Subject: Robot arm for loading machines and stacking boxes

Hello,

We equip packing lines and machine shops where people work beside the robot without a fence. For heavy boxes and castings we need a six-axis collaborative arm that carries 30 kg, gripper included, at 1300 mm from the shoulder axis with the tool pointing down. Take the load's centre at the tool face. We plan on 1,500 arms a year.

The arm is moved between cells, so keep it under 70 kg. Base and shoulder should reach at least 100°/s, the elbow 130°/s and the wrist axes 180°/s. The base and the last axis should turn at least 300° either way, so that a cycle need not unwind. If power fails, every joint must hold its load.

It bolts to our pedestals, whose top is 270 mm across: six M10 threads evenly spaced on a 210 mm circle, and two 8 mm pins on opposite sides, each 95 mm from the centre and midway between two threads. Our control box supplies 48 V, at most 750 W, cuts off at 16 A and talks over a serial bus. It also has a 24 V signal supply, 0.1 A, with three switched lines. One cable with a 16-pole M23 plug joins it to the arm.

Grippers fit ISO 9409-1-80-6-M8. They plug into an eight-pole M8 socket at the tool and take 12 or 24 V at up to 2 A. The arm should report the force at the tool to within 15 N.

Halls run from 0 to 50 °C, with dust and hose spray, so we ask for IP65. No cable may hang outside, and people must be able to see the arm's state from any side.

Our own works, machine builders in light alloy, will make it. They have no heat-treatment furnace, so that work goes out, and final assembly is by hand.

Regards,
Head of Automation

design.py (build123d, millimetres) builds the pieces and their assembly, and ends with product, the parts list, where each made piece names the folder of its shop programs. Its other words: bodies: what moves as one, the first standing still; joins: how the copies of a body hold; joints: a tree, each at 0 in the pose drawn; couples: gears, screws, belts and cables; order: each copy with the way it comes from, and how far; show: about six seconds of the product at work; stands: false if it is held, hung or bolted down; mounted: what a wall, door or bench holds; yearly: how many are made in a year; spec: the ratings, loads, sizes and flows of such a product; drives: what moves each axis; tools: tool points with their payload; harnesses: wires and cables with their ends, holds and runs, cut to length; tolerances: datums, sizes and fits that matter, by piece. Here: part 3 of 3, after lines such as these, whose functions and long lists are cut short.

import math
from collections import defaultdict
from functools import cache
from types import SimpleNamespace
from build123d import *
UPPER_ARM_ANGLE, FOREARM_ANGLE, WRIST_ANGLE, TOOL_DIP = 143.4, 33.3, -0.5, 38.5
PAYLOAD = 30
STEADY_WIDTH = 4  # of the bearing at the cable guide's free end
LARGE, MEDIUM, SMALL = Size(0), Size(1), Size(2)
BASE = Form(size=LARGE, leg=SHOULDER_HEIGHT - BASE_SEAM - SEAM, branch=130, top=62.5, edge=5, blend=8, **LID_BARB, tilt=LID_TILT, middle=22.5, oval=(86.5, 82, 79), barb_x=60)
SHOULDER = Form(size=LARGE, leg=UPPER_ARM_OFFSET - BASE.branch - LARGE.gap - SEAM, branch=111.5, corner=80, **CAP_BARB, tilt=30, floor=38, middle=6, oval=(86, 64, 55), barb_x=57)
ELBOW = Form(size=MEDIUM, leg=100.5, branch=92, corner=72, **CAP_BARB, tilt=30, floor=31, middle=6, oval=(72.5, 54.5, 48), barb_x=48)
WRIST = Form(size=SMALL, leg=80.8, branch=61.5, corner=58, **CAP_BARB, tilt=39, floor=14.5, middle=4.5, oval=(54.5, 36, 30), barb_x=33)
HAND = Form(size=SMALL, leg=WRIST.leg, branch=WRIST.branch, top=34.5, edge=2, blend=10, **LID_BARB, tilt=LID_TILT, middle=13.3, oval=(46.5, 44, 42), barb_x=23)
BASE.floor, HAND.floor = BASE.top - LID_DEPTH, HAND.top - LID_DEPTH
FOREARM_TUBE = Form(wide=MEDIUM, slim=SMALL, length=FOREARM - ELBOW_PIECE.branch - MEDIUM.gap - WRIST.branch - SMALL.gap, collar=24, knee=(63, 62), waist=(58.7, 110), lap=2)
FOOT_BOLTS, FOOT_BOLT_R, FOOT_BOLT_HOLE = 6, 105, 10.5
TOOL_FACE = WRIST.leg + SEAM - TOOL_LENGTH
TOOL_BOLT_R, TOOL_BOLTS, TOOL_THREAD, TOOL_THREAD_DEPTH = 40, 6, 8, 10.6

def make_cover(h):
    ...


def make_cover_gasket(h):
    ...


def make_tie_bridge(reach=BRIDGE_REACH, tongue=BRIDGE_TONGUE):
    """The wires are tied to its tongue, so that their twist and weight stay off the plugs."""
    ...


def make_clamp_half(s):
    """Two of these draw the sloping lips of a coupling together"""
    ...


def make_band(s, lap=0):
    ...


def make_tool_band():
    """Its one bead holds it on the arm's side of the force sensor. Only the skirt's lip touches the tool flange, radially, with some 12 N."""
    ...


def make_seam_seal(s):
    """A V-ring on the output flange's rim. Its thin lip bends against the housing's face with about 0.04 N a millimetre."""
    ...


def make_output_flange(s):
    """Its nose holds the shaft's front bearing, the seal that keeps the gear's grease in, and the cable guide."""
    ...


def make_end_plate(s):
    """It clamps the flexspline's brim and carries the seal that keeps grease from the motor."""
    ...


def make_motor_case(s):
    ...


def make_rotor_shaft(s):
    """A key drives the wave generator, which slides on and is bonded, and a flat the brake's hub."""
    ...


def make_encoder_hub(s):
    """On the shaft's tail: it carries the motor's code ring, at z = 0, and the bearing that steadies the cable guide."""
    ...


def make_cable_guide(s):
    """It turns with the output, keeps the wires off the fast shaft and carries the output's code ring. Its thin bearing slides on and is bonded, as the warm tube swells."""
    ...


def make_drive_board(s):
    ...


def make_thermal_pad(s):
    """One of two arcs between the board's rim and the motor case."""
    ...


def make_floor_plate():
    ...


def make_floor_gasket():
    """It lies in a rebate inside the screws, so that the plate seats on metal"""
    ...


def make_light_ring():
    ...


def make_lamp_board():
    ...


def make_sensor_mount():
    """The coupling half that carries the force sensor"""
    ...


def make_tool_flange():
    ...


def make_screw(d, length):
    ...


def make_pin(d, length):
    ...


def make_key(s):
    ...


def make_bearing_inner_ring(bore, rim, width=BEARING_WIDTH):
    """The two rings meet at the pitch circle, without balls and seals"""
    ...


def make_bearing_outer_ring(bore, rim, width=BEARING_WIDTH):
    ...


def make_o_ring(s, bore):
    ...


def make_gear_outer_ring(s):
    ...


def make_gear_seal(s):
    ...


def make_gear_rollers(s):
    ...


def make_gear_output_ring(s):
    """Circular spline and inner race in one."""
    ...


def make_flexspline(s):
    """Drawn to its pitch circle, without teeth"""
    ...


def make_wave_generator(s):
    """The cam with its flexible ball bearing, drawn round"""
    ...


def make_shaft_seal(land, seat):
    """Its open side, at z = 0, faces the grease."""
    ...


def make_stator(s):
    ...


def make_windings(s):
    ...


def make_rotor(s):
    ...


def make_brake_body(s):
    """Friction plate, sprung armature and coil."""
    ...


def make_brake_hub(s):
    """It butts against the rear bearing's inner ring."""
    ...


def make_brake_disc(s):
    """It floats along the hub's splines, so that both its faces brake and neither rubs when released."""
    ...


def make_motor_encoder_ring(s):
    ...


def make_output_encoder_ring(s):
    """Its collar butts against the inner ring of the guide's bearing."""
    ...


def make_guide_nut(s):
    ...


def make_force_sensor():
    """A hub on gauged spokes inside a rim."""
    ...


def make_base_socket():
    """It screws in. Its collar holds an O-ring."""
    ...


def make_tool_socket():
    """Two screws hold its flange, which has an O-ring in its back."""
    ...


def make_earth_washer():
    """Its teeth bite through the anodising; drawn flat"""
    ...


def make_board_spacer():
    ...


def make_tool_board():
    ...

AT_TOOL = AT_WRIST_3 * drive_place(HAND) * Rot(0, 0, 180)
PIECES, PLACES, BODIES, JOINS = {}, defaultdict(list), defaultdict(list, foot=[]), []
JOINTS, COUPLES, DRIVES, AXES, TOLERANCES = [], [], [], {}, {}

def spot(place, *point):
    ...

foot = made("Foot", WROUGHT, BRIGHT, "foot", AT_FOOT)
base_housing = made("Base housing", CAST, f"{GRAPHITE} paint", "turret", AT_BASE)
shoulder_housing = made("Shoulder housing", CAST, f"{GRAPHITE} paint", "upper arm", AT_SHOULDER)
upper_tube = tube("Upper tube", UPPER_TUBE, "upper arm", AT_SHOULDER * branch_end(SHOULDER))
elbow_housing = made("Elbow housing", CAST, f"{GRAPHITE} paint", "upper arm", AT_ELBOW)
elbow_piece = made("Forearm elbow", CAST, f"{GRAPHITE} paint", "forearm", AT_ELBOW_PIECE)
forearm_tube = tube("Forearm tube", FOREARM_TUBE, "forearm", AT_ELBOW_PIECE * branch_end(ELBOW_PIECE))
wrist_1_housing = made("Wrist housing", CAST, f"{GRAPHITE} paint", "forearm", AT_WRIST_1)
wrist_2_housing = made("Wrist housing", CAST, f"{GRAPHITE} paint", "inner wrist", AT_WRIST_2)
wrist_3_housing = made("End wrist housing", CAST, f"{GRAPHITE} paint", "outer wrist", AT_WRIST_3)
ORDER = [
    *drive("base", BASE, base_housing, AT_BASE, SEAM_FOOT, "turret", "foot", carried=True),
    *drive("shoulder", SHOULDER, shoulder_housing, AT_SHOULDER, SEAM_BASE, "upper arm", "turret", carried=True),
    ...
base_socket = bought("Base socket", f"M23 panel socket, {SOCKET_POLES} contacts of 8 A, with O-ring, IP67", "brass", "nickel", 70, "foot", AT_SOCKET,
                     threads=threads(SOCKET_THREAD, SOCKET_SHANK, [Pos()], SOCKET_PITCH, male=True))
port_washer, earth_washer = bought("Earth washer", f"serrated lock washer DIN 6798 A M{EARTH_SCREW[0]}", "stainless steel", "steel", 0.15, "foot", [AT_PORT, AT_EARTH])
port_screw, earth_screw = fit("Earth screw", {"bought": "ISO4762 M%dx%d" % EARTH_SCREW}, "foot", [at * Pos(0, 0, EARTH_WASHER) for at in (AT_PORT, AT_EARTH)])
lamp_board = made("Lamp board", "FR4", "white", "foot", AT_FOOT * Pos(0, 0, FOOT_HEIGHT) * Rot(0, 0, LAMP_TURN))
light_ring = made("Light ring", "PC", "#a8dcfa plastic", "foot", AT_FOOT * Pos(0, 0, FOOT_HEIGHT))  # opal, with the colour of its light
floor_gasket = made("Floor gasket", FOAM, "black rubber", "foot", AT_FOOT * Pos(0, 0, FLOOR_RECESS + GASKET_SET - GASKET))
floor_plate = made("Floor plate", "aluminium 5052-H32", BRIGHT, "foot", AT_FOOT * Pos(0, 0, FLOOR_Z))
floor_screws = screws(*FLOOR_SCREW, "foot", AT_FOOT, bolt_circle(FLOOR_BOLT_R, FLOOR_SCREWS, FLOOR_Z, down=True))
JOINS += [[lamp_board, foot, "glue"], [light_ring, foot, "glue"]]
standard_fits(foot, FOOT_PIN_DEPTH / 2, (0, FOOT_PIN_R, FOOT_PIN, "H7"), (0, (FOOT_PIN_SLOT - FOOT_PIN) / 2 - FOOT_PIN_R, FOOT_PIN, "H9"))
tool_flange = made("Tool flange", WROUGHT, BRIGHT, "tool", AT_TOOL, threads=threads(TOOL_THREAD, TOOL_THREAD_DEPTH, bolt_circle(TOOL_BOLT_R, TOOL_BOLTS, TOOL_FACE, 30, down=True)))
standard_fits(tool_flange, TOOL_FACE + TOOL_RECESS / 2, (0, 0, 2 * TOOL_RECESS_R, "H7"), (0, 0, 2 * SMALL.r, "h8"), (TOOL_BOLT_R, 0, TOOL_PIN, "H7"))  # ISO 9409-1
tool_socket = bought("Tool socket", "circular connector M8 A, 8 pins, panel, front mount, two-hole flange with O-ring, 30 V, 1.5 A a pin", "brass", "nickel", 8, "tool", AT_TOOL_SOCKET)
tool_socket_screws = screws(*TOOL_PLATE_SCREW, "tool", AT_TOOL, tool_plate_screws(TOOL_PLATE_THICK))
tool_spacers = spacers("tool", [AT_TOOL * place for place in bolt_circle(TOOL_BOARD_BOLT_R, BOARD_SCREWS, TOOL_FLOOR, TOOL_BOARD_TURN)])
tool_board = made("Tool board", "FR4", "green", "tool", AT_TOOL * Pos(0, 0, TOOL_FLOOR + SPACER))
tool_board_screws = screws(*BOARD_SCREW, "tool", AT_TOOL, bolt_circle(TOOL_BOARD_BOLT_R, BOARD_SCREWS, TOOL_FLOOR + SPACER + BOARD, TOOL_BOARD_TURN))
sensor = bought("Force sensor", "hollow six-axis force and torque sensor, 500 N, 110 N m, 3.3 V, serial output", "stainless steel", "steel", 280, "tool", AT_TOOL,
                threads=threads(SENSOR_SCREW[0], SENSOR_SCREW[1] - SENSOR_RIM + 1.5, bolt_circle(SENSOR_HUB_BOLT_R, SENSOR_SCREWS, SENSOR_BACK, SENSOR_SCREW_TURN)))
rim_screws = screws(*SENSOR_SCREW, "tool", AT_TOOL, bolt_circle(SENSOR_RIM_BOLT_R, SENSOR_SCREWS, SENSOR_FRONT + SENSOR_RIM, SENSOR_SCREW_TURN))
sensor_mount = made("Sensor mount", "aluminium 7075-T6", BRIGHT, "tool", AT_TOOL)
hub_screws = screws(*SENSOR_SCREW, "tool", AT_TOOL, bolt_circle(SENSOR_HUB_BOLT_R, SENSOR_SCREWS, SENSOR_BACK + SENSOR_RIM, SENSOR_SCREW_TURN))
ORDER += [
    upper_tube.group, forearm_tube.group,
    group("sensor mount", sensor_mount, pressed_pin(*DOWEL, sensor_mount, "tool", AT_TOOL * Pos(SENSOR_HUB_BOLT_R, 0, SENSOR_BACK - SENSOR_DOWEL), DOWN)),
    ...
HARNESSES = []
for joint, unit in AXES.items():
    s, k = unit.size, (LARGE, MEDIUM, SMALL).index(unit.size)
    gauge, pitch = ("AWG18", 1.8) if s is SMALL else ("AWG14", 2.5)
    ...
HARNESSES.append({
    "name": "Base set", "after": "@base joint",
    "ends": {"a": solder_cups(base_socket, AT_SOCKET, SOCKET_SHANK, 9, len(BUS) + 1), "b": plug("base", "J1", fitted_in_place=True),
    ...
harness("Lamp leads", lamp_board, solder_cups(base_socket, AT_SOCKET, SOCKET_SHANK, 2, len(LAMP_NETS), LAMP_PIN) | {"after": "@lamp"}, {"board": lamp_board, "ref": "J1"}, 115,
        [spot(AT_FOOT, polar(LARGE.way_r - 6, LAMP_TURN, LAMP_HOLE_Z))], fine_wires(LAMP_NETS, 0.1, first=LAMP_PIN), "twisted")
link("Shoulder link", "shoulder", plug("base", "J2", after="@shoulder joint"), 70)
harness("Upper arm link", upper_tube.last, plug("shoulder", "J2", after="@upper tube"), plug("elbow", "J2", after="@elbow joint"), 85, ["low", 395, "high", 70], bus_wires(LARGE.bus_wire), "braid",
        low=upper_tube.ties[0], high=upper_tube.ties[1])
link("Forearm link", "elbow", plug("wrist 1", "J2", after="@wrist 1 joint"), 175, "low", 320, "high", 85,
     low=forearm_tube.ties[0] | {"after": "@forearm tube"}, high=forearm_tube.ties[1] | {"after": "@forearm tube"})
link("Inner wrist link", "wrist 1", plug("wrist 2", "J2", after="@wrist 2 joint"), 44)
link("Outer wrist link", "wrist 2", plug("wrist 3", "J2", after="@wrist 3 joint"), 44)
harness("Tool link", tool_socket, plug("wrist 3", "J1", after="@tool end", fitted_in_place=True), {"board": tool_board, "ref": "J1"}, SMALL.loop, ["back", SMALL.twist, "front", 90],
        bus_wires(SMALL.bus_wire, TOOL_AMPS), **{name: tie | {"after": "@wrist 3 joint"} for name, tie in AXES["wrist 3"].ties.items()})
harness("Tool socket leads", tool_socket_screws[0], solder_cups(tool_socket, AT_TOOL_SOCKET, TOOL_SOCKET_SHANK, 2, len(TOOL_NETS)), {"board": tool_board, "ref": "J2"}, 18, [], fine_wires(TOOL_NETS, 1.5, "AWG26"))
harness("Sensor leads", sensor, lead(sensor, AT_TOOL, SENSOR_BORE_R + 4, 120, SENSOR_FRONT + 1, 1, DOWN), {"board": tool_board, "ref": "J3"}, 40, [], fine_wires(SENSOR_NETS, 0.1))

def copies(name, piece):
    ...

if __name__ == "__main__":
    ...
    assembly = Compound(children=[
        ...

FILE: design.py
        *copies("Arm key", make_key(LARGE)),  # Arm key
        *copies("Arm bearing inner ring", make_bearing_inner_ring(LARGE.journal_r, LARGE.bearing_r)),  # Arm bearing inner ring
        *copies("Arm bearing outer ring", make_bearing_outer_ring(LARGE.journal_r, LARGE.bearing_r)),  # Arm bearing outer ring
        *copies("Large brake body", make_brake_body(LARGE)),  # Large brake body
        *copies("Large brake disc", make_brake_disc(LARGE)),  # Large brake disc
        *copies("Large brake hub", make_brake_hub(LARGE)),  # Large brake hub
        *copies("Arm encoder hub", make_encoder_hub(LARGE)),  # Arm encoder hub
        *copies("Arm guide bearing inner ring", make_bearing_inner_ring(LARGE.steady_r, LARGE.steady_seat_r, STEADY_WIDTH)),  # Arm guide bearing inner ring
        *copies("Arm guide bearing outer ring", make_bearing_outer_ring(LARGE.steady_r, LARGE.steady_seat_r, STEADY_WIDTH)),  # Arm guide bearing outer ring
        *copies("Screw M4x12 with thread lock", make_screw(4, 12)),  # Screw M4x12 with thread lock
        *copies("Arm motor encoder ring", make_motor_encoder_ring(LARGE)),  # Arm motor encoder ring
        *copies("Arm output encoder ring", make_output_encoder_ring(LARGE)),  # Arm output encoder ring
        *copies("Large cable guide", make_cable_guide(LARGE)),  # Large cable guide
        *copies("Arm thermal pad", make_thermal_pad(LARGE)),  # Arm thermal pad
        *copies("Arm drive board", make_drive_board(LARGE)),  # Arm drive board
        *copies("Arm board bridge", make_tie_bridge(LARGE.bridge_reach, LARGE.bridge_tongue)),  # Arm board bridge
        *copies("Screw M2.5x8 with thread lock", make_screw(2.5, 8)),  # Screw M2.5x8 with thread lock
        *copies("Screw M2.5x12 with thread lock", make_screw(2.5, 12)),  # Screw M2.5x12 with thread lock
        *copies("Large gear end plate", make_end_plate(LARGE)),  # Large gear end plate
        *copies("Arm shaft seal", make_shaft_seal(LARGE.land_r, LARGE.shaft_seal_r)),  # Arm shaft seal
        *copies("Arm front shaft seal", make_shaft_seal(LARGE.journal_r, LARGE.front_seal_r)),  # Arm front shaft seal
        *copies("Large reducer outer ring", make_gear_outer_ring(LARGE)),  # Large reducer outer ring
        *copies("Large reducer crossed rollers", make_gear_rollers(LARGE)),  # Large reducer crossed rollers
        *copies("Large reducer output seal", make_gear_seal(LARGE)),  # Large reducer output seal
        *copies("Large reducer flexspline", make_flexspline(LARGE)),  # Large reducer flexspline
        *copies("Large reducer wave generator", make_wave_generator(LARGE)),  # Large reducer wave generator
        *copies("Large reducer output ring", make_gear_output_ring(LARGE)),  # Large reducer output ring
        *copies("Large reducer front O-ring", make_o_ring(LARGE, LARGE.front_ring)),  # Large reducer front O-ring
        *copies("Large reducer back O-ring", make_o_ring(LARGE, LARGE.back_ring)),  # Large reducer back O-ring
        *copies("Screw M6x60 with thread lock", make_screw(6, 60)),  # Screw M6x60 with thread lock
        *copies("Large output flange", make_output_flange(LARGE)),  # Large output flange
        *copies("Large seam seal", make_seam_seal(LARGE)),  # Large seam seal
        *copies("Screw M6x20 with thread lock", make_screw(6, 20)),  # Screw M6x20 with thread lock
        *copies("Arm guide nut", make_guide_nut(LARGE)),  # Arm guide nut
        *copies("Dowel pin 6x24", make_pin(LARGE.screw, LARGE.pin)),  # Dowel pin 6x24
        *copies("Medium motor case", make_motor_case(MEDIUM)),  # Medium motor case

        *copies("Medium motor stator", make_stator(MEDIUM)),  # Medium motor stator
        *copies("Medium motor windings", make_windings(MEDIUM)),  # Medium motor windings
        *copies("Medium motor rotor", make_rotor(MEDIUM)),  # Medium motor rotor
        *copies("Medium rotor shaft", make_rotor_shaft(MEDIUM)),  # Medium rotor shaft
        *copies("Medium brake body", make_brake_body(MEDIUM)),  # Medium brake body
        *copies("Medium brake disc", make_brake_disc(MEDIUM)),  # Medium brake disc
        *copies("Medium brake hub", make_brake_hub(MEDIUM)),  # Medium brake hub
        *copies("Medium cable guide", make_cable_guide(MEDIUM)),  # Medium cable guide
        *copies("Medium gear end plate", make_end_plate(MEDIUM)),  # Medium gear end plate
        *copies("Medium reducer outer ring", make_gear_outer_ring(MEDIUM)),  # Medium reducer outer ring
        *copies("Medium reducer crossed rollers", make_gear_rollers(MEDIUM)),  # Medium reducer crossed rollers
        *copies("Medium reducer output seal", make_gear_seal(MEDIUM)),  # Medium reducer output seal
        *copies("Medium reducer flexspline", make_flexspline(MEDIUM)),  # Medium reducer flexspline
        *copies("Medium reducer wave generator", make_wave_generator(MEDIUM)),  # Medium reducer wave generator
        *copies("Medium reducer output ring", make_gear_output_ring(MEDIUM)),  # Medium reducer output ring
        *copies("Medium reducer front O-ring", make_o_ring(MEDIUM, MEDIUM.front_ring)),  # Medium reducer front O-ring
        *copies("Medium reducer back O-ring", make_o_ring(MEDIUM, MEDIUM.back_ring)),  # Medium reducer back O-ring
        *copies("Screw M5x50 with thread lock", make_screw(5, 50)),  # Screw M5x50 with thread lock
        *copies("Medium output flange", make_output_flange(MEDIUM)),  # Medium output flange
        *copies("Medium seam seal", make_seam_seal(MEDIUM)),  # Medium seam seal
        *copies("Screw M5x20 with thread lock", make_screw(5, 20)),  # Screw M5x20 with thread lock
        *copies("Dowel pin 5x20", make_pin(MEDIUM.screw, MEDIUM.pin)),  # Dowel pin 5x20
        *copies("Small motor case", make_motor_case(SMALL)),  # Small motor case
        *copies("Small motor stator", make_stator(SMALL)),  # Small motor stator
        *copies("Small motor windings", make_windings(SMALL)),  # Small motor windings
        *copies("Small motor rotor", make_rotor(SMALL)),  # Small motor rotor
        *copies("Small rotor shaft", make_rotor_shaft(SMALL)),  # Small rotor shaft
        *copies("Wrist key", make_key(SMALL)),  # Wrist key
        *copies("Wrist bearing inner ring", make_bearing_inner_ring(SMALL.journal_r, SMALL.bearing_r)),  # Wrist bearing inner ring
        *copies("Wrist bearing outer ring", make_bearing_outer_ring(SMALL.journal_r, SMALL.bearing_r)),  # Wrist bearing outer ring
        *copies("Small brake body", make_brake_body(SMALL)),  # Small brake body
        *copies("Small brake disc", make_brake_disc(SMALL)),  # Small brake disc
        *copies("Small brake hub", make_brake_hub(SMALL)),  # Small brake hub
        *copies("Wrist encoder hub", make_encoder_hub(SMALL)),  # Wrist encoder hub
        *copies("Wrist guide bearing inner ring", make_bearing_inner_ring(SMALL.steady_r, SMALL.steady_seat_r, STEADY_WIDTH)),  # Wrist guide bearing inner ring
        *copies("Wrist guide bearing outer ring", make_bearing_outer_ring(SMALL.steady_r, SMALL.steady_seat_r, STEADY_WIDTH)),  # Wrist guide bearing outer ring
        *copies("Wrist motor encoder ring", make_motor_encoder_ring(SMALL)),  # Wrist motor encoder ring
        *copies("Wrist output encoder ring", make_output_encoder_ring(SMALL)),  # Wrist output encoder ring
        *copies("Small cable guide", make_cable_guide(SMALL)),  # Small cable guide
        *copies("Wrist thermal pad", make_thermal_pad(SMALL)),  # Wrist thermal pad
        *copies("Wrist drive board", make_drive_board(SMALL)),  # Wrist drive board
        *copies("Wrist board bridge", make_tie_bridge(SMALL.bridge_reach, SMALL.bridge_tongue)),  # Wrist board bridge
        *copies("Small gear end plate", make_end_plate(SMALL)),  # Small gear end plate
        *copies("Wrist shaft seal", make_shaft_seal(SMALL.land_r, SMALL.shaft_seal_r)),  # Wrist shaft seal
        *copies("Wrist front shaft seal", make_shaft_seal(SMALL.journal_r, SMALL.front_seal_r)),  # Wrist front shaft seal
        *copies("Small reducer outer ring", make_gear_outer_ring(SMALL)),  # Small reducer outer ring
        *copies("Small reducer crossed rollers", make_gear_rollers(SMALL)),  # Small reducer crossed rollers
        *copies("Small reducer output seal", make_gear_seal(SMALL)),  # Small reducer output seal
        *copies("Small reducer flexspline", make_flexspline(SMALL)),  # Small reducer flexspline
        *copies("Small reducer wave generator", make_wave_generator(SMALL)),  # Small reducer wave generator
        *copies("Small reducer output ring", make_gear_output_ring(SMALL)),  # Small reducer output ring
        *copies("Small reducer front O-ring", make_o_ring(SMALL, SMALL.front_ring)),  # Small reducer front O-ring
        *copies("Small reducer back O-ring", make_o_ring(SMALL, SMALL.back_ring)),  # Small reducer back O-ring
        *copies("Screw M3x35 with thread lock", make_screw(3, 35)),  # Screw M3x35 with thread lock
        *copies("Small output flange", make_output_flange(SMALL)),  # Small output flange
        *copies("Small seam seal", make_seam_seal(SMALL)),  # Small seam seal
        *copies("Screw M3x16 with thread lock", make_screw(3, 16)),  # Screw M3x16 with thread lock
        *copies("Wrist guide nut", make_guide_nut(SMALL)),  # Wrist guide nut
        *copies("Dowel pin 3x12", make_pin(SMALL.screw, SMALL.pin)),  # Dowel pin 3x12
        *copies("Base socket", make_base_socket()),  # Base socket
        *copies("Earth washer", make_earth_washer()),  # Earth washer
        *copies("Earth screw", make_screw(4, 8)),  # Earth screw
        *copies("Lamp board", make_lamp_board()),  # Lamp board
        *copies("Light ring", make_light_ring()),  # Light ring
        *copies("Floor gasket", make_floor_gasket()),  # Floor gasket
        *copies("Floor plate", make_floor_plate()),  # Floor plate
        *copies("Screw M3x8 with thread lock", make_screw(3, 8)),  # Screw M3x8 with thread lock
        *copies("Tool flange", make_tool_flange()),  # Tool flange
        *copies("Tool socket", make_tool_socket()),  # Tool socket
        *copies("Board spacer", make_board_spacer()),  # Board spacer
        *copies("Tool board", make_tool_board()),  # Tool board
        *copies("Force sensor", make_force_sensor()),  # Force sensor
        *copies("Screw M5x12 with thread lock", make_screw(5, 12)),  # Screw M5x12 with thread lock
        *copies("Sensor mount", make_sensor_mount()),  # Sensor mount
        *copies("Tie bridge", make_tie_bridge()),  # Tie bridge
        *copies("Large clamp half", make_clamp_half(LARGE)),  # Large clamp half
        *copies("Large band", make_band(LARGE)),  # Large band
        *copies("Medium clamp half", make_clamp_half(MEDIUM)),  # Medium clamp half
        *copies("Medium band", make_band(MEDIUM)),  # Medium band
        *copies("Small clamp half", make_clamp_half(SMALL)),  # Small clamp half
        *copies("Forearm band", make_band(SMALL, FOREARM_TUBE.lap)),  # Forearm band
        *copies("Small band", make_band(SMALL)),  # Small band
        *copies("Tool band", make_tool_band()),  # Tool band
        *copies("Base lid gasket", make_cover_gasket(BASE)),  # Base lid gasket
        *copies("Base lid", make_cover(BASE)),  # Base lid
        *copies("Shoulder cap gasket", make_cover_gasket(SHOULDER)),  # Shoulder cap gasket
        *copies("Shoulder cap", make_cover(SHOULDER)),  # Shoulder cap
        *copies("Elbow cap gasket", make_cover_gasket(ELBOW)),  # Elbow cap gasket
        *copies("Elbow cap", make_cover(ELBOW)),  # Elbow cap
        *copies("Wrist cap gasket", make_cover_gasket(WRIST)),  # Wrist cap gasket
        *copies("Wrist cap", make_cover(WRIST)),  # Wrist cap
        *copies("Wrist lid gasket", make_cover_gasket(HAND)),  # Wrist lid gasket
        *copies("Wrist lid", make_cover(HAND)),  # Wrist lid
    ])


def move(seconds, *angles):
    return {"move": dict(zip(AXES, angles)), "seconds": seconds}


def reach(seconds, base, shoulder, elbow, turn):
    """A move that ends with the tool pointing straight down."""
    return move(seconds, base, shoulder, elbow, elbow - shoulder + WRIST_ANGLE, 90 - TOOL_DIP, turn)


product = {
    "name": "Six-axis collaborative robot arm, 30 kg, 1300 mm",
    "yearly": 1500,
    "pieces": PIECES,
    "bodies": BODIES,
    "joins": JOINS,
    "joints": JOINTS,
    "couples": COUPLES,
    "drives": DRIVES,
    "tools": [{"on": tool_flange, "at": spot(AT_TOOL, 0, 0, TOOL_FACE), "payload_kg": PAYLOAD}],
    "harnesses": HARNESSES,
    "tolerances": TOLERANCES,
    "order": ORDER,
    "show": [{"light": True, "seconds": 0.3}, reach(1.3, 0, 85, -5, -180), reach(0.6, 0, 60, -5, -180), reach(2.2, -120, 60, 15, 180),
             reach(0.7, -120, 97, 20, 180), move(1.5, 0, 0, 0, 0, 0, 0)],
    "stands": False,
    "mounted": [foot],
    "spec": {"grams": 63500, "volts": 48, "watts": 750, "ip": 65, "celsius": [0, 50], "ambient": 50,
             "mates": [[tool_flange, f"PCD {2 * TOOL_BOLT_R}"], [foot, f"PCD {2 * FOOT_BOLT_R}"]]},
}
